**Background**
Bottling plants fill cartons by hand or with machines built for one carton size. We want to offer bottlers and line builders a catalogue machine for this work: a six-axis robot arm on its own stand, with a gripper for capped bottles. It lifts bottles from the filling line's queue and sets them into open cartons. We expect to build 200 a year. It is a premium product. Uptime matters more than first cost, but waste will not be forgiven.

**Goals**
- Fill four cartons of twelve at a stroke: 48 bottles of 1.5 kg.
- Carry 150 kg at the flange, gripper included, with 2.2 m of reach to the wrist's centre.
- Swing a quarter turn at full load and reach within 2 s, and serve stations over at least 300°.
- Set bottles down within ±3 mm.
- Drop no bottle if power or air fails, and crush none that stands out of place.
- Let the operator change the gripper's wearing parts on the line.

**Constraints**
- Bottles are 92 mm across, with 32 mm screw caps whose tops stand 1.0 m above the floor. They queue touching, in three lanes 115 mm apart.
- Cartons stand side by side. Between two groups of twelve come two carton walls of 4 mm and two funnel walls of 2 mm.
- Bottles stay upright throughout.
- The tool flange follows ISO 9409-1-160, so that customers can fit other tools.
- The feet stand within 1.2 × 1.1 m on a concrete floor that takes anchors, with 0.6 m behind them for connections. Total mass is at most 1.6 t.
- Supply is 400 V three-phase and plant air.
- It works indoors at 5 to 40 °C, in three shifts, with dust and splashes.
- ISO 10218-1 applies. The arm must be movable by hand-released brakes when the drives are dead.
- We have machining, gear cutting, sheet-metal, welding, moulding, painting and electronics shops, and we buy from foundries, forges, extruders and drive makers.

The designer's answer:

**What the arm has to bear**

The bottles weigh 48 × 1.5 = 72 kg, which leaves 78 kg for the gripper. I estimate 95 kg for the wrist, 185 kg for the upper arm and 130 kg for the lower arm. The loaded gripper's centre lies about 0.6 m below the wrist's centre.

| Axis | Worst need, N m | Rated, N m | Peak, N m |
|---|---|---|---|
| Turn | 2,400: 1,500 kg m² at 1.6 rad/s², for a quarter turn in 2 s | 3,136 | 6,272 |
| Shoulder | 6,700: arm stretched level, (150 × 1.88 + 95 × 1.67 + 185 × 1 + 130 × 0.45) × 9.81 | 8,904 | 17,808 |
| Elbow | 2,000: (150 × 0.91 + 95 × 0.7) × 9.81 | 3,724 | 7,448 |
| Roll | 830: 150 kg × 9.2 m/s² × 0.6 m, at the turn's peak torque | 1,200 | 2,400 |
| Bend | 600: 150 kg × 6.7 m/s² × 0.6 m, from the swing at 100°/s | 900 | 1,350 |
| Twist | 150: 35 kg m² at 4.2 rad/s² | 465 | 930 |

**Getting the reach at bottle height**

1. **Links.** The shoulder stands 320 mm ahead of the turning axis. The lower arm is 975 mm long. The upper arm runs 887 mm forward from a 200 mm offset, or 909 mm straight. Together they reach 320 + 975 + 909 = 2,204 mm.

2. **A 750 mm pedestal.** With the gripper over caps at 1.0 m, the wrist's centre is 1.65 m up. On the floor, the shoulder would be at 0.68 m and the reach at that height only 1.94 m. On the pedestal it is 2.19 m. The pedestal is welded from 139.7 mm square tube and plate. Its eight seats for the base are milled 2 mm deep after welding, because welding pulls the top out of flat.

3. **Floor anchors.** At full side reach the outboard links and load put about 5.9 kN m over the feet's edge. The 900 kg that stands inside it gives back only 4.1 kN m. The arm would tip, so each foot has two anchor holes.

**Lifting without a balancer**

4. **Shoulder drive.** A 42 N m motor through 265:1 gives 0.8 × 42 × 265 = 8,904 N m. The alternative is the 21.5 N m motor that turn and elbow use. It would give 4,560 N m and need a balancer for the other 2,100, which stores energy and needs service. I take the larger motor. Its 50 N m brake holds 13 kN m at the joint.

5. **A single-sided lower arm.** A fork would put a second beam where the shoulder motor lies. One hollow, cored beam leaves that side free. The price is an offset: 430 kg hangs about 0.2 m beside the beam, which twists it with some 840 N m.

6. **Bolted hubs.** Sixteen M16 screws of class 12.9 hold the arm to the shoulder's reducer on a 274 mm circle. At 120 kN each and a friction of 0.15 they carry 39 kN m, against a peak of 17.8. Four of them are reached through a window in the arm's outer face.

**Gears round a hollow wrist**

7. **Spur gears for roll and bend.** Cables and hoses must run through the roll axis. The turn's hollow cycloidal reducer is 452 mm across its flange for an 83 mm passage, far too big for a tube housing 230 mm across. Three spur stages leave an 89 mm hole and put the motor alongside. Roll and bend share motor, pinion and both countershafts. Only the last wheel differs: 86 teeth for 115:1, or 59 for 79:1.

8. **Fine play.** Gears are of 16MnCr5, case hardened and ground, with 0.03 mm of play in a mesh. Over the bend's three meshes that adds up to 0.03 × 694 × (1/88.5 + 1/(83 × 3.47) + 1/(65 × 16.9)) = 0.33 mm at the gripper's mouths.

9. **Light metal far out.** The wrist housing and gear covers are aluminium A356, to spare the shoulder. Its tilt bearings sit 0.05 mm tight. Aluminium outgrows steel by 0.0014 mm per kelvin on 140 mm, so the grip lasts to about 55 °C. The structural castings further in are ductile iron, and so is the small tilt body beyond the wrist housing.

**Taking bottles that touch**

10. **Hold the cap, not the bottle.** Fingers have no room between touching bottles. Suction at 0.6 bar on a 32 mm cap gives at most 48 N, and once the pump stops, any leak at the lip drops the bottle. Instead, air at 2 bar squeezes a rubber sleeve round each cap, for an estimated 65 N against 14.7 N of weight. Non-return valves trap the air, and it leaves only on a pilot signal.

11. **Cups that give way.** A cup goes 46 mm down over a cap, 2.5 mm short of its floor. If it lands on top of one, it can ride up 54 mm against its spring.

12. **Four carriages that part.** A fixed head pitch can't suit both queue and cartons. Twelve heads hang on each carriage, at 92 × 115 mm. Cylinders with strokes of 15 and 45 mm open three gaps of 30 mm. Walls take 12 of that and leave 9 a side. Closed, each outer carriage stands 16 mm from its inner neighbour, more than the inner stroke, so the carriages don't collide on an early start. Their bottles touch, though, so the inner cylinders are throttled to let the outer carriages leave first. Each cylinder pulls 264 N at 2.5 bar, for about 25 kg.

**Cables, stops and brakes**

13. **Wires and hoses through turn and roll.** In the base they lie in a loose coil more than a metre long, which spreads 340° of turn. In the roll tube the hoses coil round the wires. A four-passage feed-through takes air past the twist.

14. **Overrun.** A pin of soft C45, 40 mm thick, meets a block about 1° beyond the turn's range. It bends and is replaced. Two polyurethane buffers stop the shoulder. Whether pin and buffers can take the energy of a full load at full speed must be calculated before release.

15. **Dead drives.** Every motor has a brake. Lifting one by hand takes the service key, an enabling button and that axis's own button together.

**Making 200 a year**

- Base, turret, arm and housings: sand castings, since this volume doesn't pay for dies. Cores form the oil rooms and cable ways. Walls have draft, and machined faces carry 4 mm of stock.
- Gear cases: bearing seats, wheel seat and dowel holes are bored in one set-up, which fixes the gear centres.
- Roll tube: turned in three pieces, because our lathe takes 300 mm.
- Connector box, valve panel and brackets: laser-cut and bent stainless sheet.
- Gripper frame: slotted aluminium extrusion, sawn and drilled.
- Cups, rings, plugs and collars: moulded ABS, at 9,600 of each a year.
- Bought: motors, cycloidal reducers, bearings, seals, profile rails, cylinders, valves, feed-through and connectors.

**Assembly and service**

1. Weld and mill the pedestal, and bolt on the base with eight M24 screws.
2. Join turret, turn reducer and base ring, and lower them onto the base.
3. Add the shoulder reducer, two motors and the lower arm.
4. Build the wrist, slide it into the elbow housing, close the gear case, and hang this upper arm on the lower arm.
5. Lay wires and hoses into open clamps, then close the covers.
6. Screw on the gripper frame, and add carriages and heads from below.

A worn sleeve comes out from below once its mouth ring is unscrewed by hand.

**Check against the brief**

- 48 bottles in four cartons: met by layout, 4 carriages × 12 heads.
- 150 kg: not shown yet, at an estimated 77 + 72 = 149 kg. The 1 kg margin is thin, and the first gripper must be weighed. Above 78 kg, its frame or adapter plate must be lightened. The turn reducer's bearings see (150 × 2.2 + 95 × 2 + 185 × 1.32 + 130 × 0.77) × 9.81 = 8,500 N m of tilt, which its maker has yet to confirm.
- 2.2 m reach: met, 2,204 mm at most and 2.19 m over the caps.
- Quarter turn in 2 s: about 1.3 s at peak torque, to be tested.
- 300° of turn: met, 340°.
- ±3 mm: to be tested. Gear play is small, but the arm's bending isn't measured.
- No dropped bottle: to be tested, as it rests on tight sleeves and valves.
- No crushed bottle: travel met, 54 mm where 46 is needed, spring force to be tested.
- Wearing parts changed on the line: met, sleeves by hand, springs and stem seals with a 4 mm key.
- Upright bottles: the flange can stay level, but how far bottles swing in their rubber sleeves is to be tested.
- Standard flange: met, with eleven M12 threads and a 12 mm dowel hole on a 160 mm circle, and a 100 mm pilot.
- Feet within 1.2 × 1.1 m: met, 1,014 × 920 mm. Cables need about 0.4 m behind.
- 1.6 t: met on estimate, 1.39 t.
- 400 V and plant air: met at the motors and valves. The cabinet with the drives, stop circuit, 24 V supply and brake battery is a design of its own.
- 40 °C: to be tested, since the tilt bearings' grip leaves only about 15 K for the wrist's own heat. At 20 °C they may have only 0.009 mm of play left, and by 5 °C their housing shrinks 0.02 mm more than they do, so their preload when cold needs a calculation.
- Splashes and dust: to be tested.
- Three shifts: not shown. The life of reducers, spur gears and bearings has yet to be calculated, and that of hoses and wires tested.
- Hand-released brakes: met with the drives dead while the 24 V supply is live, but missed in a power cut. With the 24 V supply alone, a power cut could leave someone pinned, so a 24 V battery of 7 Ah must feed the brakes' service line through the key switch. It isn't in the model yet. All six brakes draw 3.0 A. At that current a lead battery yields only about two thirds of its 7 Ah, so a new one would hold them open for about 4.7 / 3.0 = 1.6 h. Without a balancer, the arm drops when the shoulder or elbow brake opens, so a way to prop it first must be designed.
- ISO 10218-1: missed. Elbow and wrist have no hard stops and rely on the controller. Before release both need safety-rated limits in it, with angle measurement rated to match. Still to be worked out are a second angle signal for each of these four axes, how the controller compares the two, and how far each axis runs on after a stop. The model has none of this. The rest of the standard is to be assessed.
- Cost: not costed.

Other weak spots: held level, the bend carries 150 kg only to 0.61 m from its axis, about where the full gripper's centre lies. The shoulder motor runs at 3,975 of its 4,000 rpm at full speed. The harness is one piece from base to wrist, so a broken wire means a long repair. For the sake of uptime it should part at a plug near the elbow, which isn't drawn yet.

design.py (build123d, millimetres) builds the pieces and their assembly, and ends with product, the parts list, where each made piece names the folder of its shop programs. Its other words: bodies: what moves as one, the first standing still; joins: how the copies of a body hold; joints: a tree, each at 0 in the pose drawn; stops: copies that meet at the end of a range; couples: gears, screws, belts and cables; springs: their two ends; order: each copy with the way it comes from, and how far; show: about six seconds of the product at work; stands: false if it is held, hung or bolted down; mounted: what a wall, door or bench holds; yearly: how many are made in a year; spec: the ratings, loads, sizes and flows of such a product; drives: what moves each axis; tools: tool points with their payload; harnesses: wires and cables with their ends, holds and runs, cut to length. Part 1 of 6:

FILE: design.py
"""Six-axis case-packing robot, 150 kg at 2.2 m, on its pedestal, with a gripper for 48 bottles."""

import math
from functools import cache
from typing import NamedTuple

from build123d import *


# ---------------------------------------------------------------- axes and pose

PEDESTAL_H = 750
SHOULDER_X, SHOULDER_Z = 320, 680
LOWER_ARM_L = 975
ELBOW_OFFSET = 200
FOREARM_L = 887
WRIST_L = 200
POSE = {"turn": -3, "shoulder": 50.5, "elbow": -38, "roll": 0, "bend": 77.5, "twist": -3}
RANGE = {"turn": (-170, 170), "shoulder": (-65, 140), "elbow": (-180, 70), "roll": (-300, 300), "bend": (-130, 130), "twist": (-300, 300)}
SPEED = {"turn": 100, "shoulder": 90, "elbow": 90, "roll": 150, "bend": 120, "twist": 190}

BASE = Pos(0, 0, PEDESTAL_H)
TURRET = BASE * Rot(0, 0, POSE["turn"])
LOWER = TURRET * Pos(SHOULDER_X, 0, SHOULDER_Z) * Rot(0, POSE["shoulder"], 0)
UPPER = LOWER * Pos(0, 0, LOWER_ARM_L) * Rot(0, POSE["elbow"], 0)
ROLL = UPPER * Pos(0, 0, ELBOW_OFFSET) * Rot(POSE["roll"], 0, 0)
TILT = ROLL * Pos(FOREARM_L, 0, 0) * Rot(0, POSE["bend"], 0)
TOOL = TILT * Pos(WRIST_L, 0, 0) * Rot(POSE["twist"], 0, 0) * Rot(0, -90, 0)

FRONT, REAR, FAR, NEAR, UP, DOWN = (1, 0, 0), (-1, 0, 0), (0, 1, 0), (0, -1, 0), (0, 0, 1), (0, 0, -1)
ORIGIN = (0, 0, 0)
BOTH = (-1, 1)
ABOVE, BELOW = (Align.CENTER, Align.CENTER, Align.MIN), (Align.CENTER, Align.CENTER, Align.MAX)

STOCK = 4  # on the machined faces of castings
DRAFT = math.tan(math.radians(1.5))
LEAD_IN = 0.8  # chamfer on seats and spigots
PILOT = 3  # depth of a centring recess
PLAY, WIDE_PLAY = 0.04, 0.12  # off the diameter of a spigot that centres gearing, and of one that only guides
GRIP = 0.025  # off the bore that holds a bearing's outer ring
WARM_GRIP = 0.05  # the same for a large ring in aluminium (P6), which keeps its hold up to 55 C
GLUE_GAP = 0.04  # a side
SHIM_T = 0.5  # picked or peeled at assembly, to set a pair of bearings
LUG_T = 1  # an earth wire's ring terminal
SYNC_PIN, SYNC_DOT = 8, 3  # a gauge pin through two reamed holes, or two drilled dots in line, show where an axis stands
TURN_SYNC, SHOULDER_SYNC, ELBOW_SYNC_R, SYNC_HALF = (246, 125), (222, 8.5), 200, 12  # radius and angle of those holes, and half a lug's width
PITCH = {3: 0.5, 4: 0.7, 5: 0.8, 6: 1, 8: 1.25, 10: 1.5, 12: 1.75, 16: 2, 20: 2.5, 24: 3}
CLEARANCE = {3: 3.4, 4: 4.5, 5: 5.5, 6: 6.6, 8: 9, 10: 11, 12: 13.5, 16: 17.5, 24: 26}

# ---------------------------------------------------------------- features


class Holes(NamedTuple):
    """Like holes. at: their mouths; kind: through, blind, drilled (blind, with the drill's point), tap, tap through or ream; spot: diameter and height of a counterbore over the mouth."""
    name: str
    up: tuple
    at: list
    d: float
    depth: float
    kind: str = "through"
    spot: tuple = ()
    fine: float = 0

    @property
    def pitch(self):
        return self.fine or PITCH[self.d]

    @property
    def tap_drill(self):
        return round(self.d - self.pitch + 0.01, 1)

    @property
    def drill_depth(self):
        return self.depth + 2 * self.pitch


class Seat(NamedTuple):
    """A bore that stands on its floor at `at`. rough: its diameter as cast; spigot: the diameter of a boss left in it."""
    name: str
    up: tuple
    at: tuple
    d: float
    height: float
    rough: float = 0
    fit: bool = False
    spigot: float = 0


class Chamfer(NamedTuple):
    """A lead-in at the other mouth of a bore."""
    name: str
    up: tuple
    at: tuple
    d: float


class Flat(NamedTuple):
    """A face milled over length x width about `at`, with the face mill's radius in its corners."""
    name: str
    up: tuple
    at: tuple
    length: float
    width: float
    height: float


class Slot(NamedTuple):
    """A slot with round ends; at: the middle of its floor."""
    name: str
    up: tuple
    at: tuple
    length: float
    width: float
    height: float


FACE_MILL_R = 40


def plane(at, up):
    return Plane(at, x_dir=UP if up[0] and up[1] else FAR if up[0] else FRONT, z_dir=up)


def facing(at, up, turn=0):
    return plane(at, up).location * Rot(0, 0, turn)


def point(frame, *at):
    return tuple((frame * Pos(*at)).position)


def way(frame, along):
    return tuple((frame * Pos(*along)).position - frame.position)


def polar(r, angle, about=(0, 0)):
    return about[0] + r * math.cos(math.radians(angle)), about[1] + r * math.sin(math.radians(angle))


def spread(count, first=0):
    return [first + 360 * k / count for k in range(count)]


def circle_of(at, up, r, angles):
    return [point(facing(at, up), *polar(r, a), 0) for a in angles]


def mouths(frame, *groups, lift=0):
    """The places of the screws, pins or plugs in these holes."""
    return [frame * facing(at, holes.up) * Pos(0, 0, lift) for holes in groups for at in holes.at]


def tangents(circles):
    """The straight stretches of an outline that runs anticlockwise round circles (x, y, r); a negative r is a hollow."""
    lines = []
    for (x0, y0, r0), (x1, y1, r1) in zip(circles, circles[1:] + circles[:1]):
        normal = math.degrees(math.atan2(y1 - y0, x1 - x0) - math.acos((r0 - r1) / math.hypot(x1 - x0, y1 - y0)))
        lines.append((polar(r0, normal, (x0, y0)), polar(r1, normal, (x1, y1))))
    return lines


def grown(circles, by):
    return [(x, y, r + by) for x, y, r in circles]


def oblong(x0, x1, y0, y1, r):
    return [(x0 + r, y0 + r, r), (x1 - r, y0 + r, r), (x1 - r, y1 - r, r), (x0 + r, y1 - r, r)]


def outline(circles, on=Plane.XY):
    lines = tangents(circles)
    with BuildSketch(on) as sketch:
        with BuildLine():
            for (a, b), (c, _) in zip(lines, lines[1:] + lines[:1]):
                Line(a, b)
                TangentArc(b, c, tangent=Vector(b) - Vector(a))
        make_face()
    return sketch.sketch


def profile(corners, on=Plane.XZ):
    """A polygon of corners (x, y), or (x, y, radius) where they are rounded."""
    with BuildSketch(on) as sketch:
        with BuildLine():
            Polyline(*[c[:2] for c in corners], close=True)
        make_face()
        for x, y, r in (c for c in corners if len(c) == 3):
            fillet(sketch.vertices().sort_by_distance((x, y, 0))[0], r)
    return sketch.sketch


def turned(corners, at=ORIGIN, up=UP):
    """A solid of revolution from corners (r, z)."""
    axis = plane(at, up)
    with BuildPart() as body:
        revolve(profile(corners, Plane(at, x_dir=axis.x_dir, z_dir=-axis.y_dir)), Axis(at, up))
    return body.part


def drafted(on, circles, levels):
    """A body lofted through one outline at levels (height, growth) or (height, growth, radius of that edge)."""
    with BuildPart() as body:
        loft([outline(grown(circles, level[1]), on.offset(level[0])) for level in levels], ruled=True)
        for height, _, r in (level for level in levels if len(level) == 3):
            fillet([e for e in body.edges() if abs(on.to_local_coords(e @ 0.5).Z - height) < 1e-3], r)
    return body.part


def parted(circles, y0, y1, edge=0):
    """An outline (x, z) from y0 to y1, with draft both ways from the parting at y = 0."""
    rounding = (edge,) if edge else ()
    return drafted(Plane.XZ, circles, [(-y1, -y1 * DRAFT, *rounding), (0, 0), (-y0, y0 * DRAFT, *rounding)])


def wedge(low, high, on, reach=400):
    """What lies between two faces that lean in from the parting at y = 0. on: a plane whose first axis is y."""
    lean = reach * math.tan(math.radians(1.1))
    with BuildPart() as body:
        extrude(profile([(0, low), (reach, low + lean), (reach, high - lean), (0, high), (-reach, high - lean), (-reach, low + lean)], on), 1200, both=True)
    return body.part


ACROSS_Z, ACROSS_X = Plane.YZ, Plane.YX


def band(inner, outer, z0, z1):
    return [(inner, z0), (outer, z0), (outer, z1), (inner, z1)]


def machine(*cuts):
    """Cuts faces, seats and holes from the part that is being built."""
    for cut in cuts:
        if isinstance(cut, Flat):
            patch = oblong(-cut.length / 2, cut.length / 2, -cut.width / 2, cut.width / 2, FACE_MILL_R)
            extrude(outline(patch, plane(cut.at, cut.up)), cut.height, dir=cut.up, mode=Mode.SUBTRACT)
        elif isinstance(cut, Slot):
            ends = [(s * (cut.length - cut.width) / 2, 0, cut.width / 2) for s in BOTH]
            extrude(outline(ends, plane(cut.at, cut.up)), cut.height, dir=cut.up, mode=Mode.SUBTRACT)
        elif isinstance(cut, Chamfer):
            add(turned([(0, -LEAD_IN), (cut.d / 2, -LEAD_IN), (cut.d / 2 + LEAD_IN, 0), (0, 0)], cut.at, cut.up), mode=Mode.SUBTRACT)
        elif isinstance(cut, Seat):
            r, h = cut.d / 2, cut.height
            mouth = [(r, h - LEAD_IN), (r + LEAD_IN, h)] if cut.fit else [(r, h)]
            add(turned([(cut.spigot / 2, 0), (r, 0), *mouth, (cut.spigot / 2, h)], cut.at, cut.up), mode=Mode.SUBTRACT)
        else:
            r = cut.d / 2
            head = [(0, cut.spot[1]), (cut.spot[0] / 2, cut.spot[1]), (cut.spot[0] / 2, 0)] if cut.spot else [(0, 0)]
            tip = [(cut.tap_drill / 2, -cut.depth), (cut.tap_drill / 2, -cut.drill_depth), (0, -cut.drill_depth)] if cut.kind == "tap" else [(0, -cut.depth - 0.6 * r * (cut.kind == "drilled"))]
            tool = turned([*head, (r, 0), (r, -cut.depth), *tip])
            with Locations(*mouths(Pos(), cut)):
                add(tool, mode=Mode.SUBTRACT)


class Bent(NamedTuple):
    """Sheet bent along a path of its middle line, drawn on a plane and running from it for its width."""
    on: Plane
    path: list
    width: float
    t: float
    radius: float


def folded(sheet):
    corners, sides = [Vector(p) for p in sheet.path], ([], [])
    runs = [(b - a).normalized() for a, b in zip(corners, corners[1:])]
    for corner, before, after in zip(corners, runs[:1] + runs, runs + runs[-1:]):
        mitre = Vector(-before.Y - after.Y, before.X + after.X) / (1 + before.dot(after))
        turn = before.cross(after).Z
        for side, hand in zip(sides, BOTH):
            at = corner + mitre * hand * sheet.t / 2
            side.append((at.X, at.Y, sheet.radius + sheet.t * (turn * hand < 0)) if turn else (at.X, at.Y))
    with BuildPart() as body:
        extrude(profile(sides[0] + sides[1][::-1], sheet.on), sheet.width, dir=sheet.on.z_dir)
    return body.part


# ---------------------------------------------------------------- drives: sizes


class Motor(NamedTuple):
    """An AC servo motor: flange face on z = 0, body above; its sockets look along +x at socket_z, or stand on its end."""
    name: str
    square: float
    length: float
    flange: float
    spigot: float
    bolt_r: float
    screw: int
    shaft: float
    out: float
    socket_z: float
    torque: float
    grams: int


class Reducer(NamedTuple):
    """A two-stage cycloidal reducer: output face on z = 0, motor side above."""
    name: str
    ratio: float
    body_r: float
    carrier_r: float
    length: float
    flange_r: float
    flange: tuple
    case_bolt_r: float
    case_screw: int
    case_angles: list
    out_bolt_r: float
    out_screw: int
    out_angles: list
    sun_r: float
    motor_z: float


MOTOR_SPIGOT_L = 8
MAIN_MOTOR = Motor("AC servo motor 4.5 kW 400 V, 21.5 N m and 14 A at standstill, to 4000 rpm, with 24 V brake of 32 N m and resolver", 180, 228, 18, 130, 100, 12, 32, 55, 198, 21.5, 24000)
SHOULDER_MOTOR = Motor("AC servo motor 8.5 kW at 3000 rpm, 400 V, 42 N m and 29 A at standstill, for seconds 85 N m, or 50 N m at 4000 rpm, with 24 V brake of 50 N m and resolver",
                       180, 335, 18, 130, 100, 12, 32, 42, 290, 42, 35500)
WRIST_MOTOR = Motor("AC servo motor 3 kW 400 V, 14.3 N m and 7 A at standstill, to 3000 rpm, bored shaft with cross hole, with 24 V brake of 18 N m and resolver", 130, 190, 14, 80, 72.5, 8, 32, 28, 0, 14.3, 11500)
TWIST_MOTOR = Motor("AC servo motor 1.5 kW 400 V, 4.8 N m and 3.5 A at standstill, to 4500 rpm, with 24 V brake of 6 N m and resolver", 100, 160, 10, 60, 57.5, 6, 14, 28, 85, 4.8, 5500)

SHOULDER_OPEN = [-90 + 18 * (k - 5.5) for k in range(12)]
SHOULDER_HIDDEN = [90 + 18 * (k - 1.5) for k in range(4)]  # behind the window
ELBOW_OPEN = [90 + 13 * (k - 8) for k in range(17)]
ELBOW_HIDDEN = [-90 + 13 * (k - 2.5) for k in range(6)]  # behind the window

TURN_GEAR = Reducer("hollow cycloidal reducer 3136 N m with centre gear, 207:1", 207, 200, 165, 108, 226, (37, 65), 213, 12, spread(16, 11.25), 140, 16, spread(12, 15), 62, 185)
SHOULDER_GEAR = Reducer("cycloidal reducer 9000 N m, 265:1", 265, 174, 152, 130, 200, (9, 26), 187, 12, spread(32), 137, 16, [-a for a in SHOULDER_OPEN + SHOULDER_HIDDEN], 25, 176)
ELBOW_GEAR = Reducer("cycloidal reducer 3724 N m, 219:1", 219, 142, 122, 92, 170, (58, 78), 157, 12, spread(24, 7.5), 110, 10, [-a for a in ELBOW_OPEN + ELBOW_HIDDEN], 25, 223)
TWIST_GEAR = Reducer("cycloidal reducer 490 N m, 121:1", 121, 72, 56, 58, 90, (16, 50), 81, 8, spread(12, 15), 40, 8, spread(9), 12, 86)

TURN_OUT_Z, SHOULDER_OUT_Y, ELBOW_OUT_Y, TWIST_OUT_X = 235, -131, -193, 171  # the reducers' output faces
TURN_MOTOR_X = -170
TURN_PINION_R = 25
PRESSURE_ANGLE = math.radians(20)


class Gear(NamedTuple):
    """Spur teeth, from z0 to z1 over the floor of their gear case; shift: of the profile, in modules."""
    module: float
    teeth: int
    z0: float
    z1: float
    shift: float

    @property
    def r(self):
        return self.module * self.teeth / 2

    @property
    def base(self):
        return self.r * math.cos(PRESSURE_ANGLE)

    @property
    def tip(self):
        return self.r + (1 + self.shift) * self.module

    @property
    def root(self):
        return self.tip - 2.25 * self.module


# Roll and bend share motor, pinion and both countershafts; only the last wheel differs. Roll runs in oil and bend in grease
# The flanks are ground after hardening, each pinion's to the measured centres of its case, so that a mesh has 0.03 of play with nothing to set.
BACKLASH, SHIFT = 0.015, 0.4  # off each tooth; the shift thickens the pinions' teeth
MOTOR_PINION, FIRST_WHEEL = Gear(2, 14, 1, 23, SHIFT), Gear(2, 65, 3, 21, -SHIFT)
FIRST_PINION, SECOND_WHEEL = Gear(2, 17, 40, 61, SHIFT), Gear(2, 83, 42, 60, -SHIFT)
SECOND_PINION, ROLL_WHEEL, BEND_WHEEL = Gear(3, 17, 2, 40, SHIFT), Gear(3, 86, 3, 39, -SHIFT), Gear(3, 59, 3, 39, -SHIFT)
# The covers carry bearings, so they sit metal on metal, with liquid flange sealant.
CASE_WALL, CASE_RIM, CASE_ROOF, CASE_TOP = 30, 31, 63, 81  # motor face under the floor; joint face, roof and outside over it
GASKET_T, GASKET_GAP = 1, 0.85
TAPER_BORE, TAPER_OD, TAPER_W = 17, 40, 13.25  # ISO 355 bearing 30203
ROLL_FLOOR_X, BEND_FLOOR_Y = -184, -120
ROLL_CASE = facing((ROLL_FLOOR_X, 0, ELBOW_OFFSET), REAR)
BEND_CASE = facing((FOREARM_L, BEND_FLOOR_Y, 0), NEAR)


def train(wheel, turn, directions):
    """Centre (x, y) and turn of the second countershaft, the first, and the motor's pinion, each in mesh with the one before."""
    shafts, centre = [], (0, 0)
    for big, small, toward in zip((wheel, SECOND_WHEEL, FIRST_WHEEL), (SECOND_PINION, FIRST_PINION, MOTOR_PINION), directions):
        centre = polar(big.r + small.r, toward, centre)
        turn = toward + 180 + (180 - (turn - toward) * big.teeth) / small.teeth
        shafts.append((*centre, turn))
    return shafts


ROLL_LINE, BEND_LINE = (-13, 53, -75), (180, 180, 180)
ROLL_TRAIN, BEND_TRAIN = train(ROLL_WHEEL, -POSE["roll"], ROLL_LINE), train(BEND_WHEEL, -POSE["bend"], BEND_LINE)


def countershaft_seats(case, centres, up):
    """The seats of two taper roller bearings in a gear case's floor, each with a relief under the inner ring; they are bored in one set-up with the wheel's seat and the dowel holes."""
    seats = []
    for x, y, _ in centres:
        at = Vector(point(case, x, y, -TAPER_W))
        seats += [Seat("cup seat", up, tuple(at), TAPER_OD - GRIP, TAPER_W, fit=True), Seat("relief", up, tuple(at - Vector(up) * 1.2), TAPER_OD - 7, 1.2)]
    return seats


def cover_seats(centres):
    """The bores of their mates in the cover, each with room for a shim."""
    return [Seat("cup seat", DOWN, (x, y, CASE_ROOF + TAPER_W + SHIM_T), TAPER_OD - GRIP, TAPER_W + SHIM_T, fit=True) for x, y, _ in centres]


def motor_taps(at, up):
    """Blind, so that no oil creeps out along the screws of a large motor."""
    return Holes("motor thread", up, circle_of(at, up, MAIN_MOTOR.bolt_r, spread(4, 45)), MAIN_MOTOR.screw, 20, "tap")


def bosses(holes, stretch=lambda at: ORIGIN):
    """The metal round blind threads that would break into a cored room; stretch: the way from a hole to the wall that its boss runs into."""
    solids = []
    for at in holes.at:
        on, r, depth = plane(at, holes.up), holes.d / 2 + 9, holes.drill_depth + 7
        x, y, _ = on.to_local_coords(Vector(at) + stretch(at))
        solids.append(drafted(on, [(0, 0, r), (x, y, r)], [(-depth, 0), (0, 0)]) if x or y else turned(band(0, r, -depth, 0), at, holes.up))
    return solids


def oil_ports(up, at, depth, spot):
    return Holes("oil port", up, at, 16, depth, "tap through", (26, spot), fine=1.5)


# ---------------------------------------------------------------- pedestal

PEDESTAL_X = 20  # its middle, ahead of the turning axis
TOP_L, TOP_W, TOP_T, TOP_CORNER, TOP_HOLE = 1010, 890, 31.75, 28, 200
TUBE_SIDE, TUBE_WALL, TUBE_CORNER = 139.7, 6.35, 12.7
LEG_X, LEG_Y = 402, 355
FOOT_T = 25.4
FOOT = [(105, 105), (-195, 105), (-195, 15), (15, -195), (105, -195)]  # about its leg
TOP_SKIM = 2  # the seats of the base are milled this deep, in one plane, once the pedestal is welded
LEG_L = PEDESTAL_H + TOP_SKIM - TOP_T - FOOT_T
RAIL_Z = -345
LONG_RAIL_L, CROSS_RAIL_L = 2 * LEG_X - TUBE_SIDE, 2 * LEG_Y - TUBE_SIDE
ANCHOR_R = 400
ANCHORS = [polar(ANCHOR_R, side + s * a) for a in (37.5, 50) for side in (90, 270) for s in BOTH]
GUIDED = [ANCHORS[0], ANCHORS[2]]
SLEEVE_D, SLEEVE_L = 32, 16

TOP_OUTLINE = oblong(PEDESTAL_X - TOP_L / 2, PEDESTAL_X + TOP_L / 2, -TOP_W / 2, TOP_W / 2, TOP_CORNER)
TOP_TAPS = Holes("base thread", UP, [(x, y, 0) for x, y in ANCHORS], 24, TOP_T - TOP_SKIM, "tap through")
TOP_SEATS = [Seat("base seat", UP, (x, y, 0), 80, TOP_SKIM) for x, y in ANCHORS]
TOP_FIXINGS = Holes("fixture hole", UP, circle_of((0, 0, TOP_SKIM), UP, 290, spread(4, 45)), 8.5, TOP_T)
TOP_SLEEVES = Holes("guide sleeve seat", UP, [(x, y, 0) for x, y in GUIDED], SLEEVE_D, SLEEVE_L / 2, "drilled")
FOOT_HOLES = Holes("floor anchor hole", UP, [(-145, 55, FOOT_T), (55, -145, FOOT_T)], 22, FOOT_T)


def pedestal_plate():
    with BuildPart() as top:
        extrude(outline(TOP_OUTLINE, Plane.XY.offset(TOP_SKIM)), -TOP_T)
        Hole(TOP_HOLE / 2)
    return top.part


def make_pedestal_top():
    with BuildPart() as top:
        add(pedestal_plate())
        machine(TOP_FIXINGS, *TOP_SEATS, TOP_TAPS, TOP_SLEEVES)
    return top.part


def box_tube(length, *holes):
    with BuildPart() as tube:
        with BuildSketch():
            RectangleRounded(TUBE_SIDE, TUBE_SIDE, TUBE_CORNER)
            RectangleRounded(TUBE_SIDE - 2 * TUBE_WALL, TUBE_SIDE - 2 * TUBE_WALL, TUBE_CORNER - TUBE_WALL, mode=Mode.SUBTRACT)
        extrude(amount=length / 2, both=True)
        machine(*holes)
    return tube.part


def make_foot():
    with BuildPart() as foot:
        extrude(profile(FOOT, Plane.XY), FOOT_T, dir=UP)
        machine(FOOT_HOLES)
    return foot.part


# ---------------------------------------------------------------- base

BASE_UNDER, BASE_FOOT_TOP, BASE_TOP, BASE_SEAT = 20, 55, 188, 165
BASE_R, BASE_WALL, BASE_BORE = 316, 11, 400
BASE_REAR, TUNNEL_HALF = -372, 200
BASE_FOOT = [(192, 190, 10), (360, 190, 10), (342, 330, 28), (192, 348, 10)]
BASE_PAD_R = 38
GUSSET_T = 22
SIDE_GUSSET_X, FRONT_GUSSET_Y = 196, 194
GUSSET = [(215, 50), (342, 50), (292, 178, 25), (215, 178)]  # out from the middle, and up
GUSSET_BLEND = [(-6, 245, 3), (-6, 272, 3), (-32, 260, 3)]  # fills the sharp corner between gusset and wall
RING_R, RING_TOP, NECK_R = 289, 198, 192
RING_BOLT_R, RING_ANGLES, RING_SCREW_Z = 272, spread(18, 10), 182
RING_POCKET = oblong(250, 310, -19, 19, 8)  # cast round each screw but the two beside the stop block

BASE_FIXINGS = Holes("fixture hole", UP, [(sx * x, sy * y, BASE_FOOT_TOP) for sx in BOTH for sy in BOTH for x, y in ((335, 325), (352, 225))], 8.5, BASE_FOOT_TOP - BASE_UNDER)
BASE_BOLTS = Holes("bolt hole", UP, [(x, y, BASE_FOOT_TOP - 2) for x, y in ANCHORS], CLEARANCE[24], BASE_FOOT_TOP - 2, spot=(48, 4))
BASE_SLEEVES = [Seat("guide sleeve seat", DOWN, (x, y, SLEEVE_L / 2 + 1), SLEEVE_D, SLEEVE_L / 2 + 1) for x, y in GUIDED]
BASE_SOLES = [Seat("sole", DOWN, (x, y, 0), 2 * BASE_PAD_R + 6, STOCK + 1) for x, y in ANCHORS]
BASE_SEATS = [Seat("ring seat", UP, (0, 0, BASE_SEAT), 2 * RING_R + 6, BASE_TOP - BASE_SEAT + STOCK + 1, BASE_BORE - 10),
              Seat("ring pilot", UP, (0, 0, BASE_SEAT - 10), BASE_BORE, 10, BASE_BORE - 10, True)]
BASE_RING_TAPS = Holes("ring thread", UP, circle_of((0, 0, BASE_SEAT), UP, RING_BOLT_R, RING_ANGLES), 16, 30, "tap through")
BASE_GATE_PAD = Seat("gate pad", UP, (-340, 130, BASE_TOP), 50, STOCK + 3)
BASE_BOX_TAPS = Holes("box thread", REAR, [(BASE_REAR, s * 172, z) for s in BOTH for z in (60, 150)], 8, 18, "tap")
BASE_EARTH_TAP = Holes("earth thread", REAR, [(BASE_REAR, y, 160) for y in (-90, -50)], 6, 14, "tap")
BASE_DRAIN = Holes("drain notch", NEAR, [(0, -BASE_R, BASE_UNDER + 2)], 12, 16)


@cache
def base_skin():
    rise = BASE_TOP - BASE_UNDER
    with BuildPart() as skin:
        add(turned([(0, BASE_UNDER), (BASE_R, BASE_UNDER), (BASE_R - 5, BASE_TOP, 16), (0, BASE_TOP)]))
        add(drafted(Plane.XY, oblong(BASE_REAR - 8, -150, -TUNNEL_HALF - 4, TUNNEL_HALF + 4, 16), [(BASE_UNDER, 0), (BASE_TOP - 2, -rise * DRAFT, 6)]))
        foot = drafted(Plane.XY, BASE_FOOT, [(BASE_UNDER, 0), (BASE_FOOT_TOP, -1.5, 6)])
        ribs = [gusset(Plane.YZ.offset(SIDE_GUSSET_X)), gusset(Plane.XZ.offset(-FRONT_GUSSET_Y))]
        corners = [(SIDE_GUSSET_X + u, v, r) for u, v, r in GUSSET_BLEND], [(v, FRONT_GUSSET_Y + u, r) for u, v, r in GUSSET_BLEND[::-1]]
        blends = [drafted(Plane.XY, circles, [(BASE_UNDER, 0), (BASE_TOP - 16, -2.7)]) for circles in corners]
        half = [foot, *ribs, *blends, *[body.mirror(Plane.YZ) for body in (foot, ribs[0], blends[0])]]
        add(half + [body.mirror(Plane.XZ) for body in half])
        pad = turned([(0, -STOCK), (BASE_PAD_R - 2, -STOCK), (BASE_PAD_R, BASE_UNDER), (0, BASE_UNDER)])
        with Locations(*ANCHORS):
            add(pad)
        add(turned([(0, -8), (22, -8), (20, STOCK), (0, STOCK)], BASE_GATE_PAD.at))
    return skin.part


def gusset(on):
    with BuildPart() as rib:
        extrude(profile(GUSSET, on), GUSSET_T, both=True)
        section = [(-GUSSET_T / 2, 50), (GUSSET_T / 2, 50), (GUSSET_T / 2 - 3, 180), (3 - GUSSET_T / 2, 180)]
        across = Plane(on.origin, x_dir=on.z_dir, z_dir=on.z_dir.cross(Vector(UP)))
        extrude(profile(section, across), 400, both=True, mode=Mode.INTERSECT)
    return rib.part


@cache
def base_room():
    """The hollow under the ring seat and the cable tunnel to the rear, whose print forms the box face"""
    inside, bore, recess = BASE_R - BASE_WALL, BASE_BORE / 2 - STOCK, RING_R - 1
    with BuildPart() as room:
        add(turned([(0, -30), (inside - 3, -30), (inside, BASE_UNDER), (inside - 4, 135, 10), (245, 135, 8), (235, 148, 8), (bore, 148), (bore, BASE_SEAT + STOCK),
                    (recess, BASE_SEAT + STOCK), (recess - 3, 230), (0, 230)]))
        with BuildPart():
            add(drafted(Plane.XY, oblong(BASE_REAR - 50, BASE_REAR + 40, -TUNNEL_HALF - 5, TUNNEL_HALF + 5, 16), [(BASE_UNDER, 0), (BASE_TOP, -4.4)]))
            split(bisect_by=Plane.YZ.offset(BASE_REAR), keep=Keep.BOTTOM)
        extrude(outline(oblong(-150, 150, 34, 132, 20), Plane.YZ.offset(-200)), BASE_REAR + 190)
        extrude(outline(oblong(-186, 186, 31, 130, 12), Plane.YZ.offset(-200)), BASE_REAR + 226)
    return room.part


def make_base():
    with BuildPart() as base:
        add(base_skin())
        add(base_room(), mode=Mode.SUBTRACT)
        machine(*BASE_SOLES, *BASE_SEATS, BASE_GATE_PAD, BASE_FIXINGS, BASE_BOLTS, *BASE_SLEEVES, BASE_RING_TAPS, BASE_BOX_TAPS, BASE_EARTH_TAP, BASE_DRAIN)
    return base.part


NECK_TOP, RING_ROOF = TURN_OUT_Z + PILOT, 215
STOP_BLOCK_X, STOP_BLOCK_W, STOP_BLOCK_Z = (-322, -230), 50.8, (RING_TOP - 8, 277)
STOP_BLOCK_SCREWS_X = (-274, -246)

RING_SPIGOT = Seat("joint face and spigot", DOWN, (0, 0, BASE_SEAT), 2 * RING_R + 6, 14, spigot=BASE_BORE - 2 * WIDE_PLAY)
RING_SOLE = Seat("spigot end", DOWN, (0, 0, BASE_SEAT - 8), BASE_BORE + 20, STOCK + 1, 340)
RING_SEATS = [Seat("neck top", UP, (0, 0, NECK_TOP), 2 * NECK_R + 20, STOCK + 1, 110), Seat("carrier pilot", UP, (0, 0, TURN_OUT_Z), 2 * TURN_GEAR.carrier_r, PILOT, 110, True)]
RING_STOP_SLOT = Slot("stop block seat", UP, (-265, 0, STOP_BLOCK_Z[0]), 122, STOP_BLOCK_W + 0.1, 10)  # its walls take the blow
RING_SYNC = Holes("sync hole", UP, [(*polar(*TURN_SYNC), RING_TOP)], SYNC_PIN, RING_TOP - BASE_SEAT, "ream")
RING_BOLTS = Holes("screw hole", UP, circle_of((0, 0, RING_SCREW_Z), UP, RING_BOLT_R, RING_ANGLES), CLEARANCE[16], RING_SCREW_Z - BASE_SEAT, spot=(28, 18))
RING_CARRIER_BOLTS = Holes("carrier screw hole", DOWN, circle_of((0, 0, RING_ROOF + 2), UP, TURN_GEAR.out_bolt_r, TURN_GEAR.out_angles), CLEARANCE[16], TURN_OUT_Z - RING_ROOF - 2, spot=(28, 4))
RING_STOP_TAPS = Holes("stop block thread", UP, [(x, 0, STOP_BLOCK_Z[0]) for x in STOP_BLOCK_SCREWS_X], 16, STOP_BLOCK_Z[0] - BASE_SEAT, "tap through")
RING_FIXINGS = [Holes("fixture hole", UP, circle_of((0, 0, z), UP, r, spread(4, 45)), 8.5, 40) for r, z in ((100, NECK_TOP + STOCK), (230, RING_TOP))]


@cache
def base_ring_skin():
    under, spigot = BASE_SEAT - STOCK, BASE_BORE / 2 + STOCK
    with BuildPart() as skin:
        add(turned([(0, under - 8), (spigot - 1, under - 8), (spigot, under), (RING_R, under), (RING_R - 1.5, RING_TOP, 8), (NECK_R + 2, RING_TOP, 10), (NECK_R, NECK_TOP + STOCK), (0, NECK_TOP + STOCK)]))
        pocket = drafted(Plane.XY, RING_POCKET, [(RING_SCREW_Z + 2, 0, 2), (RING_TOP + 1, 1)])
        add([Rot(0, 0, a) * pocket for a in RING_ANGLES if abs(a - 180) > 20], mode=Mode.SUBTRACT)
    return skin.part


@cache
def base_ring_room():
    return turned([(0, 120), (184, 120), (186, BASE_SEAT - STOCK), (176, RING_ROOF, 14), (42.5, RING_ROOF, 12), (41, 280), (0, 280)])


def make_base_ring():
    with BuildPart() as ring:
        add(base_ring_skin())
        add(base_ring_room(), mode=Mode.SUBTRACT)
        machine(RING_SOLE, RING_SPIGOT, *RING_SEATS, RING_STOP_SLOT, RING_BOLTS, RING_CARRIER_BOLTS, RING_STOP_TAPS, RING_SYNC, *RING_FIXINGS)
    return ring.part


# ---------------------------------------------------------------- turret

SKIRT_R, SKIRT_Z = 237, TURN_OUT_Z + TURN_GEAR.flange[1]
DECK_R, DECK_REAR, DECK_UNDER, DECK_Z, DECK_ROOF = 256, -204, 372, TURN_OUT_Z + TURN_GEAR.motor_z, 388
MOTOR_PAD = oblong(-270, -100, -104, 104, 30)
CHEEK_NEAR, CHEEK_FAR, CHEEK_R = SHOULDER_OUT_Y + SHOULDER_GEAR.flange[1], SHOULDER_OUT_Y + SHOULDER_GEAR.motor_z, 209
CHEEK = [(326, 422, 65), (418, 460, -25), (SHOULDER_X, SHOULDER_Z, CHEEK_R), (56, 738, -55), (52, 658, 18), (-170, 612, -205), (-38, 460, -38), (-40, 408, 12), (20, 395, 36)]
SYNC_TAB = oblong(340, 366, 860, 912, 5)
CHEEK_WALL, CHEEK_WINDOWS = 21, [(166, 482, 30), (349, 432, 17)]  # the windows in the far wall carry the core
STOP_PIN_X, STOP_PIN_D, STOP_PIN_Z, STOP_PIN_SEAT = 293, 40, (212, 362), 55
SLEEVE_OD, SLEEVE_SEAL = 90, (90, 110, 12)
CENTRE_BEARING, CENTRE_BEARING_TOP = (110, 140, 16), DECK_Z - 11
CENTRE_RELIEF = (132, 1.2)  # over the inner ring, so that only the outer one touches the turret
SLEEVE_SEAL_TOP = CENTRE_BEARING_TOP + CENTRE_RELIEF[1] + SLEEVE_SEAL[2]


def on_shoulder(y):
    return SHOULDER_X, y, SHOULDER_Z


TURRET_UNDERSIDE = [Seat("joint face", DOWN, (0, 0, SKIRT_Z), 2 * SKIRT_R + 16, 12, 380),
                    Seat("reducer pilot", DOWN, (0, 0, SKIRT_Z + 22), 2 * TURN_GEAR.body_r, 22, 2 * (TURN_GEAR.body_r - STOCK), True),
                    Seat("centre bearing seat", DOWN, (0, 0, CENTRE_BEARING_TOP), CENTRE_BEARING[1] - GRIP, CENTRE_BEARING_TOP - DECK_ROOF, 96, True),
                    Seat("inner ring relief", DOWN, (0, 0, CENTRE_BEARING_TOP + CENTRE_RELIEF[1]), *CENTRE_RELIEF, 96),
                    Seat("seal seat", DOWN, (0, 0, SLEEVE_SEAL_TOP), SLEEVE_SEAL[1], SLEEVE_SEAL[2], 96, True)]
TURRET_CASE_TAPS = Holes("reducer thread", DOWN, circle_of((0, 0, SKIRT_Z), UP, TURN_GEAR.case_bolt_r, TURN_GEAR.case_angles), 12, 26, "tap")
TURRET_PIN_SEATS = [Seat("stop pin face", DOWN, (STOP_PIN_X, 0, STOP_PIN_Z[1]), STOP_PIN_D + 10, 12),
                    Seat("stop pin seat", DOWN, (STOP_PIN_X, 0, STOP_PIN_Z[1] + STOP_PIN_SEAT), STOP_PIN_D, STOP_PIN_SEAT, fit=True)]
TURRET_PIN_TAP = Holes("stop pin thread", DOWN, [TURRET_PIN_SEATS[1].at], 16, 22, "tap")
DECK_SYNC = Holes("sync hole", UP, [(*polar(*TURN_SYNC), DECK_Z + 6)], SYNC_PIN, DECK_Z + 9 - DECK_UNDER, "ream")
CHEEK_SYNC = Holes("sync hole", NEAR, circle_of(on_shoulder(-SYNC_HALF), NEAR, SHOULDER_SYNC[0], [90 - SHOULDER_SYNC[1]]), SYNC_PIN, 2 * SYNC_HALF, "ream")
TURRET_PADS = [Flat("motor pad", UP, (-190, 0, DECK_Z), 250, 250, 10), Flat("board housing pad", UP, (60, 205, DECK_Z), 360, 170, 8)]
TURRET_MOTOR_SEAT = Seat("motor pilot", UP, (TURN_MOTOR_X, 0, DECK_ROOF - 1), MAIN_MOTOR.spigot, DECK_Z - DECK_ROOF + 1, fit=True)
TURRET_MOTOR_TAPS = motor_taps((TURN_MOTOR_X, 0, DECK_Z), UP)
TURRET_BOX_TAPS = Holes("board housing thread", UP, [(x, y, DECK_Z) for x, y in ((-20, 222), (30, 222), (110, 200))], 8, 15, "tap")
DECK_CLAMP_TAP = Holes("clamp post thread", UP, [(20, -234, DECK_Z - 2)], 8, 15, "tap", (24, 5))
CHEEK_FACE = Seat("reducer face", NEAR, on_shoulder(CHEEK_NEAR), 2 * SHOULDER_GEAR.flange_r + 4, STOCK + 1, 330)
CHEEK_PILOT = Seat("reducer pilot", NEAR, on_shoulder(CHEEK_NEAR + 22), 2 * SHOULDER_GEAR.body_r, 22, 2 * (SHOULDER_GEAR.body_r - STOCK), True)
CHEEK_TAPS = Holes("reducer thread", NEAR, circle_of(on_shoulder(CHEEK_NEAR), FAR, SHOULDER_GEAR.case_bolt_r, SHOULDER_GEAR.case_angles), 12, 22, "tap")
CHEEK_MOTOR_SEATS = [Seat("motor face", FAR, on_shoulder(CHEEK_FAR), 256, STOCK + 1), Seat("motor pilot", FAR, on_shoulder(CHEEK_FAR - 20), SHOULDER_MOTOR.spigot, 20, fit=True)]
CHEEK_MOTOR_TAPS = motor_taps(on_shoulder(CHEEK_FAR), FAR)
CHEEK_PORTS = oil_ports(FAR, circle_of(on_shoulder(CHEEK_FAR), FAR, 150, (90, 270)), 19, STOCK + 1)
TURRET_FIXINGS = Holes("fixture hole", UP, circle_of((0, 0, DECK_Z + 6), UP, 246, (22, 137, 223, 305)), 8.5, DECK_Z + 9 - DECK_UNDER)
TURRET_PORT = oil_ports(NEAR, [(-222, -106, 402)], 82, 5)  # lets the air out while the oil goes in
# The oil is filled to the lower edge of the level hole, which leaves a fifth of the room to the air
LEVEL_ANGLE, LEVEL_Z = 112.5, 386
TURRET_LEVEL = Holes("oil level thread", (*polar(1, LEVEL_ANGLE), 0), [(*polar(DECK_R, LEVEL_ANGLE), LEVEL_Z)], 16, 14, "tap", fine=1.5)
TURRET_LEVEL_WAY = Holes("oil level hole", TURRET_LEVEL.up, TURRET_LEVEL.at, TURRET_LEVEL.tap_drill, 56, "drilled")
DRAIN_ANGLE = 202.5  # between two of the reducer's screws
TURRET_DRAIN = Holes("oil drain", (*polar(1, DRAIN_ANGLE), 0), [(*polar(SKIRT_R, DRAIN_ANGLE), 332)], 16, 36, "tap through", fine=1.5)  # its taper plug seals in the thread
TURRET_DRAIN_RECESS = Holes("drain recess", TURRET_DRAIN.up, TURRET_DRAIN.at, 24, 4, "drilled")
TURRET_FILLER = oil_ports(UP, [(-102, -168, DECK_Z)], DECK_Z - DECK_ROOF + 1, 8)


@cache
def turret_skin():
    with BuildPart() as skin:
        add(turned(band(0, DECK_R, DECK_UNDER - 10, DECK_Z + 20)))
        add(wedge(DECK_UNDER - 3, DECK_Z + 6, ACROSS_Z), mode=Mode.INTERSECT)
        add(wedge(DECK_REAR, 400, ACROSS_X), mode=Mode.INTERSECT)
        with BuildPart():
            add(turned([(0, SKIRT_Z - 20), (SKIRT_R, SKIRT_Z - 20), (SKIRT_R, DECK_UNDER + 20), (0, DECK_UNDER + 20)]))
            add(wedge(SKIRT_Z - 6, DECK_UNDER + 12, ACROSS_Z), mode=Mode.INTERSECT)
        with BuildPart():
            extrude(outline(MOTOR_PAD, Plane.XY.offset(SKIRT_Z)), 200)
            add(wedge(DECK_UNDER - 14, DECK_Z + 7, ACROSS_Z), mode=Mode.INTERSECT)
        add(parted(CHEEK, CHEEK_NEAR - STOCK, CHEEK_FAR + STOCK, 6))
        add([parted(SYNC_TAB, -SYNC_HALF, SYNC_HALF), turned([(0, -6), (18, -6), (16, 3), (0, 3)], TURRET_PORT.at[0], NEAR)])
    return skin.part


@cache
def turret_rooms():
    """The oil room of the turning gear with the cable well over it, the closed box under the shoulder, and the oil room of the shoulder gear"""
    r1, r2 = TURN_GEAR.body_r, SHOULDER_GEAR.body_r
    near, far = CHEEK_NEAR - STOCK + CHEEK_WALL, CHEEK_FAR + STOCK - CHEEK_WALL
    with BuildPart() as well:
        add(turned([(0, 240), (r1 - STOCK, 248), (r1 - STOCK, SKIRT_Z + 16), (r1 + 3, SKIRT_Z + 21), (r1 + 3, 345), (r1 + 12, 358, 6), (r1 + 12, DECK_ROOF, 18), (49, DECK_ROOF), (49, 440), (0, 440)]))
        add([parted(oblong(-60, 100, DECK_Z + 7, 650, 20), -76, 62), parted(oblong(60, 380, DECK_Z + 7, 530, 20), -1, 90) - parted(oblong(0, 440, 380, 600, 20), -9, 56)])
        with BuildPart():
            add([parted(oblong(100 + CHEEK_WALL, 370, DECK_Z + 7, 630, 16), near, far, 8), parted(oblong(266, 372, 378, 460, 38), near, far, 8)])
            add(turned(band(0, CHEEK_R, -100, 100), on_shoulder(0), FAR), mode=Mode.SUBTRACT)
            add(turned(band(0, 36, 350, 490), (STOP_PIN_X, 0, 0)), mode=Mode.SUBTRACT)
        add([turned(band(0, r, 10, 70), (x, 0, z), FAR) for x, z, r in CHEEK_WINDOWS])
    with BuildPart() as shoulder:
        add(turned([(0, -150), (r2 - 7, -150), (r2 - STOCK, CHEEK_NEAR + 16), (r2 + 3, CHEEK_NEAR + 21), (r2 + 3, CHEEK_NEAR + 34), (r2 + 20, CHEEK_NEAR + 44, 6),
                    (r2 + 20, CHEEK_FAR - 18, 14), (0, CHEEK_FAR - 18)], on_shoulder(0), FAR))
        add(bosses(CHEEK_MOTOR_TAPS), mode=Mode.SUBTRACT)
    return [well.part, shoulder.part]


def make_turret():
    with BuildPart() as turret:
        add(turret_skin())
        add(turret_rooms(), mode=Mode.SUBTRACT)
        machine(*TURRET_UNDERSIDE, TURRET_CASE_TAPS, *TURRET_PIN_SEATS, TURRET_PIN_TAP, *TURRET_PADS, TURRET_MOTOR_SEAT, TURRET_MOTOR_TAPS, TURRET_BOX_TAPS, DECK_CLAMP_TAP, TURRET_FILLER, TURRET_FIXINGS)
        machine(CHEEK_FACE, CHEEK_PILOT, CHEEK_TAPS, TURRET_PORT, *CHEEK_MOTOR_SEATS, CHEEK_MOTOR_TAPS, CHEEK_PORTS, DECK_SYNC, CHEEK_SYNC)
        machine(TURRET_DRAIN, TURRET_DRAIN_RECESS, TURRET_LEVEL, TURRET_LEVEL_WAY)
    return turret.part


# ---------------------------------------------------------------- lower arm

ARM_PARTING = -190
ARM_LEVELS = [(-126, 104, 56), (-168, 143, 89), (ARM_PARTING, 147, 92), (-245, 144, 89), (-312, 78, 62)]  # y, and the radius at shoulder and elbow
ARM_BACK = [(-250, -160), (-303, 450), (-258, 1100)]  # the arc of the outer face (y, z)
ARM_BELLY = [(ARM_PARTING + STOCK, 1100), (ARM_PARTING + STOCK, 815), (-138, 300), (-138, -160)]
ARM_NOSE = [(0, 0, 114), (140, 22, -24), (200, 82, 30), (200, 1100, 30), (-200, 1100, 30), (-200, 82, 30), (-140, 22, -24)]
ARM_WALL = 15
ARM_ROOM = [(-134, 72, 80, 42), (-174, 86, 117, 75), (-238, 86, 117, 74), (-305, 52, 60, 46)]  # y, and the radius at nose, root and tip
SHOULDER_HUB_R, SHOULDER_HUB_Y = 170, (SHOULDER_OUT_Y + PILOT, -194)
ELBOW_HUB_R, ELBOW_HUB_Y = 130, (ELBOW_OUT_Y + PILOT, -226)
SHOULDER_WINDOW = [(-66, 110, 26), (66, 110, 26), (0, 100, 58)]
ELBOW_WINDOW = [(56, 882, 20), (-56, 882, 20), (0, 880, 45)]
ARM_BOSSES = [(-52, -301, 260), (52, -301, 260), (-52, -301, 652), (52, -301, 652)]
ARM_PAD = oblong(100, 144, 474, 526, 8)

ARM_SEATS = [Seat("shoulder face", FAR, (0, SHOULDER_HUB_Y[0], 0), 2 * SHOULDER_HUB_R + 4, STOCK + 1, 216),
             Seat("shoulder pilot", FAR, (0, SHOULDER_OUT_Y, 0), 2 * SHOULDER_GEAR.carrier_r, PILOT, 216, True),
             Seat("elbow face", FAR, (0, ELBOW_HUB_Y[0], LOWER_ARM_L), 2 * ELBOW_GEAR.body_r + 12, STOCK + 1),
             Seat("elbow pilot", FAR, (0, ELBOW_OUT_Y, LOWER_ARM_L), 2 * ELBOW_GEAR.carrier_r, PILOT, 0, True)]
ARM_SHOULDER_BOLTS = Holes("shoulder screw hole", NEAR, circle_of((0, -187, 0), NEAR, SHOULDER_GEAR.out_bolt_r, SHOULDER_OPEN), CLEARANCE[16], 56, spot=(26, 9))
ARM_WINDOW_BOLTS = Holes("window screw hole", NEAR, circle_of((0, -217, 0), NEAR, SHOULDER_GEAR.out_bolt_r, SHOULDER_HIDDEN), CLEARANCE[16], 86, spot=(26, 5))
ARM_ELBOW_BOLTS = Holes("elbow screw hole", NEAR, circle_of((0, -217, LOWER_ARM_L), FAR, ELBOW_GEAR.out_bolt_r, ELBOW_GEAR.out_angles), CLEARANCE[10], 24, spot=(17.5, 11))
ARM_BOSS_TAPS = Holes("equipment thread", NEAR, ARM_BOSSES, 12, 26, "tap through", (22, 6))
ARM_CLAMP_TAPS = Holes("clamp thread", NEAR, [(14, -297, 190), (14, -295, 800)], 8, 26, "tap through", (30, 6))
ARM_DRAINS = Holes("drain hole", FAR, [(x, -170, 91) for x in (-18, 0, 18)], 8.5, 22)
ARM_FIXINGS = Holes("fixture hole", NEAR, circle_of((0, SHOULDER_HUB_Y[1], 0), FAR, 159, (0, 90, 180)), 8.5, 70)
ARM_PAD_FIXING = Holes("fixture hole", NEAR, [(133, -240, 500)], 8.5, 68)
ARM_SYNC = Holes("sync hole", FAR, [(0, -138, SHOULDER_SYNC[0]), (0, -181, LOWER_ARM_L - ELBOW_SYNC_R)], SYNC_PIN, 19, "ream")
# Each buffer's pin passes through a rib behind the belly, and its tip stands in a rib on the back wall
BUFFER_PIN_D, BUFFER_TIP_D, BUFFER_FACE_Y, BELLY_RIB_Y, BACK_RIB_Y = 50, 25, -140, -168, -260
ARM_BUFFER_SEATS = [seat for x, _, z in ARM_BOSSES[:2] for seat in (Seat("buffer face", FAR, (x, BUFFER_FACE_Y, z), 62, 4), Seat("buffer pin seat", FAR, (x, BELLY_RIB_Y - 1, z), BUFFER_PIN_D, 30))]
ARM_BUFFER_TIPS = Holes("buffer pin tip", FAR, [(x, BACK_RIB_Y, z) for x, _, z in ARM_BOSSES[:2]], BUFFER_TIP_D, 18, "drilled")
ARM_EARTH_TAP = Holes("earth thread", NEAR, [(-24, -302, 335)], 6, 22, "tap through", (30, 6))


def arm_body(inset, levels, belly):
    """The tapered beam between its arched outer face and its belly."""
    with BuildPart() as beam:
        loft([outline(circles, Plane.XZ.offset(-y)) for y, circles in levels], ruled=True)
        with BuildSketch(Plane.YZ):
            with BuildLine():
                back = [(y + inset, z) for y, z in ARM_BACK]
                ThreePointArc(*back)
                Polyline(back[-1], *belly, back[0])
            make_face()
        extrude(amount=200, both=True, mode=Mode.INTERSECT)
    return beam.part


@cache
def lower_arm_skin():
    with BuildPart() as skin:
        add(arm_body(0, [(y, [(0, 0, a), (0, LOWER_ARM_L, b)]) for y, a, b in ARM_LEVELS], ARM_BELLY))
        fillet(skin.faces().sort_by(Axis.Y)[0].edges(), 14)
        fillet([e for e in skin.edges() if abs((e @ 0.5).Y - ARM_LEVELS[3][0]) < 1e-3 and abs((e @ 0).Y - (e @ 0.5).Y) < 1e-3], 14)
        add(drafted(Plane.XZ, ARM_NOSE, [(100, 12), (320, -17)]), mode=Mode.INTERSECT)
        y0, y1 = SHOULDER_HUB_Y
        add(turned([(0, y0 + STOCK), (SHOULDER_HUB_R - 2, y0 + STOCK), (SHOULDER_HUB_R, ARM_PARTING), (SHOULDER_HUB_R - 4, y1), (0, y1)], ORIGIN, FAR))
        add(turned([(0, y0 + STOCK), (112, y0 + STOCK), (102, -172, 12), (0, -172)], ORIGIN, FAR), mode=Mode.SUBTRACT)
        y0, y1 = ELBOW_HUB_Y
        add(turned([(0, y0 + STOCK), (ELBOW_HUB_R - 0.5, y0 + STOCK), (ELBOW_HUB_R, ARM_PARTING), (ELBOW_HUB_R - 1.5, y1, 5), (0, y1)], (0, 0, LOWER_ARM_L), FAR))
        for at in ARM_BOSSES:
            add(turned([(0, -14), (20, -14), (17, 3, 2), (0, 3)], at, NEAR))
        for at in ARM_CLAMP_TAPS.at + ARM_EARTH_TAP.at:
            add(turned([(0, -14), (16, -14), (13, 2), (0, 2)], at, NEAR))
        add(drafted(Plane.XZ, ARM_PAD, [(172, -1), (-ARM_PARTING, 0), (240, -2, 4)]))
    return skin.part

@cache
def lower_arm_room():
    """The hollow of the beam, open at the two windows over the hidden screws."""
    levels = [(y, [(0, 0, nose), (0, 190, root), (0, LOWER_ARM_L, tip), (0, 190, root)]) for y, nose, root, tip in ARM_ROOM]
    belly = [(-224, 1100), (-224, 845), (-200, 790), (-138 - ARM_WALL, 300), (-138 - ARM_WALL, 205), (-192, 165), (-192, -160)]
    with BuildPart() as room:
        add(arm_body(ARM_WALL, levels, belly))
        add([turned([(0, -30), (20, -30), (18, 3, 3), (0, 3)], at, NEAR) for at in ARM_WINDOW_BOLTS.at], mode=Mode.SUBTRACT)
        for y0, y1, half in ((BUFFER_FACE_Y, BELLY_RIB_Y, 40), (BACK_RIB_Y, ARM_LEVELS[-1][0], 24)):
            add([drafted(Plane.XZ, [(x, z, half), (3 * x, z, half)], [(-y0, 0), (-y1, 0)]) for x, _, z in ARM_BUFFER_TIPS.at], mode=Mode.SUBTRACT)
        for window in (SHOULDER_WINDOW, ELBOW_WINDOW):
            add(drafted(Plane.XZ, window, [(232, 3), (340, -1)]))
    return room.part


def make_lower_arm():
    with BuildPart() as arm:
        add(lower_arm_skin())
        add(lower_arm_room(), mode=Mode.SUBTRACT)
        machine(*ARM_SEATS, ARM_SHOULDER_BOLTS, ARM_WINDOW_BOLTS, ARM_ELBOW_BOLTS, ARM_BOSS_TAPS, ARM_CLAMP_TAPS, ARM_EARTH_TAP, *ARM_BUFFER_SEATS, ARM_BUFFER_TIPS, ARM_DRAINS, ARM_FIXINGS, ARM_PAD_FIXING, ARM_SYNC)
    return arm.part


# ---------------------------------------------------------------- elbow housing and its rear cover

BARREL_R, BARREL_NEAR, BARREL_FAR = 184, ELBOW_OUT_Y + ELBOW_GEAR.flange[1], ELBOW_OUT_Y + ELBOW_GEAR.motor_z
TUBE_R, TUBE_FRONT, TUBE_ROOT_R = 115, 190, 152
ROLL_BEARING = (150, 190, 20)
ROLL_BEARINGS_X = (-80, 153)
ROLL_SEAL, HUB_SEAL = (160, 190, 15), (100, 120, 12)
ROLL_JOINT_X = ROLL_FLOOR_X - CASE_RIM
ROLL_SECOND, ROLL_FIRST, ROLL_MOTOR = (shaft[:2] for shaft in ROLL_TRAIN)
CASE_LAND, CASE_SCREW_OUT = 23, 14  # the joint face round the gears, and where the screws stand on it
ROLL_POCKET, ROLL_LOBE = [(0, 0, 137), (*ROLL_SECOND, 90), (*ROLL_MOTOR, 45), (*ROLL_FIRST, 72)], (-74, 96, 25)
ROLL_OUTLINE = grown([*ROLL_POCKET, ROLL_POCKET[0], ROLL_LOBE], CASE_LAND)


def roll_rim(out):
    """Screw places round the roll's gear case, this far outside its pocket."""
    wheel, second, motor, first, lobe = grown([*ROLL_POCKET, ROLL_LOBE], out)
    places = [(wheel, 95), (wheel, 180), (wheel, 225), (wheel, 270), (lobe, 127), (second, -75), (motor, -35), (first, 15)]
    (x0, y0), (x1, y1) = tangents([first, wheel])[0]
    return [polar(r, angle, (x, y)) for (x, y, r), angle in places] + [((x0 + x1) / 2, (y0 + y1) / 2)]


def on_land(circle, *angles):
    x, y, r = ROLL_POCKET[circle]
    return [polar(r + CASE_SCREW_OUT - 2, a, (x, y)) for a in angles]


ROLL_RIM = roll_rim(CASE_SCREW_OUT)
ROLL_MOTOR_PAD = [(0, ROLL_MOTOR[1], 80), *[(ROLL_MOTOR[0] + 52, ROLL_MOTOR[1] + s * 52, 16) for s in BOTH]]
ROLL_DOWELS = on_land(0, 202) + on_land(3, 55)
ROLL_MOTOR_AT = point(ROLL_CASE, *ROLL_MOTOR, -CASE_WALL)
BARREL_PAD = oblong(-200, -120, -92, 60, 14)
BARREL_LUG = oblong(-13, 13, -ELBOW_SYNC_R - 12, 20 - BARREL_R, 5)


def on_roll(x):
    return x, 0, ELBOW_OFFSET


BARREL_SEATS = [Seat("reducer face", NEAR, (0, BARREL_NEAR, 0), 2 * ELBOW_GEAR.flange_r + 6, 16, 270),
                Seat("reducer pilot", NEAR, (0, BARREL_NEAR + 16, 0), 2 * ELBOW_GEAR.body_r, 16, 210, True)]
BARREL_TAPS = Holes("reducer thread", NEAR, circle_of((0, BARREL_NEAR, 0), FAR, ELBOW_GEAR.case_bolt_r, ELBOW_GEAR.case_angles), 12, 19, "tap")
BARREL_MOTOR_SEATS = [Flat("motor face", FAR, (0, BARREL_FAR, 0), 204, 204, 34), Seat("motor pilot", FAR, (0, BARREL_FAR - 20, 0), MAIN_MOTOR.spigot, 20, fit=True)]
BARREL_MOTOR_TAPS = motor_taps((0, BARREL_FAR, 0), FAR)
BARREL_PORTS = oil_ports(FAR, circle_of((0, BARREL_FAR, 0), FAR, 135, (0, 90)), 19, STOCK + 1)
ROLL_JOINT = Flat("cover face", REAR, (ROLL_JOINT_X, 68, ELBOW_OFFSET), 500, 370, 13)
ROLL_REAR_SEATS = [Seat("rear bearing seat", REAR, on_roll(ROLL_BEARINGS_X[0] + ROLL_BEARING[2]), ROLL_BEARING[1] - GRIP, 24, 176, True),
                   Seat("motor pilot", REAR, point(ROLL_CASE, *ROLL_MOTOR, -CASE_WALL - 10), WRIST_MOTOR.spigot, CASE_WALL + 10, fit=True),
                   *countershaft_seats(ROLL_CASE, ROLL_TRAIN[:2], REAR)]
ROLL_MOTOR_TAPS = Holes("motor thread", FRONT, circle_of(ROLL_MOTOR_AT, FRONT, WRIST_MOTOR.bolt_r, spread(4, 45)), 8, 19, "tap")
ROLL_RIM_TAPS = Holes("cover thread", REAR, [point(ROLL_CASE, *at, CASE_RIM) for at in ROLL_RIM], 8, 18, "tap")
ROLL_RIM_DOWELS = Holes("dowel hole", REAR, [point(ROLL_CASE, *at, CASE_RIM) for at in ROLL_DOWELS], 6, 11, "ream")
ROLL_FIXINGS = Holes("fixture hole", REAR, [point(ROLL_CASE, *at, CASE_RIM) for at in (*on_land(0, 248), (100, -142), *on_land(3, 35, 75))], 8.5, 75)
ROLL_MOTOR_FACE = Flat("motor face", FRONT, ROLL_MOTOR_AT, 152, 152, 10)
ROLL_MOTOR_LEAD_IN = Chamfer("motor pilot", FRONT, ROLL_MOTOR_AT, WRIST_MOTOR.spigot)
TUBE_SEATS = [Seat("front face", FRONT, on_roll(TUBE_FRONT), 260, 10, 160), Seat("front bearing seat", FRONT, on_roll(ROLL_BEARINGS_X[1]), ROLL_BEARING[1] - GRIP, TUBE_FRONT - ROLL_BEARINGS_X[1], 176, True)]
TUBE_TAPS = Holes("equipment thread", UP, [(x, s * 62, ELBOW_OFFSET + 108) for x in (-55, 35) for s in BOTH], 10, 14, "tap", (28, 4))
TUBE_CLAMP_TAP = Holes("clamp thread", UP, [(112, 0, ELBOW_OFFSET + 121)], 8, 13, "tap", (28, 4))
BARREL_CLAMP_TAP = Holes("clamp post thread", FAR, [(-150, BARREL_FAR, -2)], 8, 15, "tap", (24, STOCK + 1))
BARREL_PAD_TAP = Holes("equipment thread", NEAR, [(-187, -92, -23)], 8, 14, "tap")
BARREL_SYNC = Holes("sync hole", NEAR, [(0, -SYNC_HALF, -ELBOW_SYNC_R)], SYNC_PIN, 2 * SYNC_HALF, "ream")
TUBE_SYNC = Holes("sync dot", UP, [(TUBE_FRONT - 7, 0, ELBOW_OFFSET + TUBE_R + 5)], SYNC_DOT, 2, "drilled")
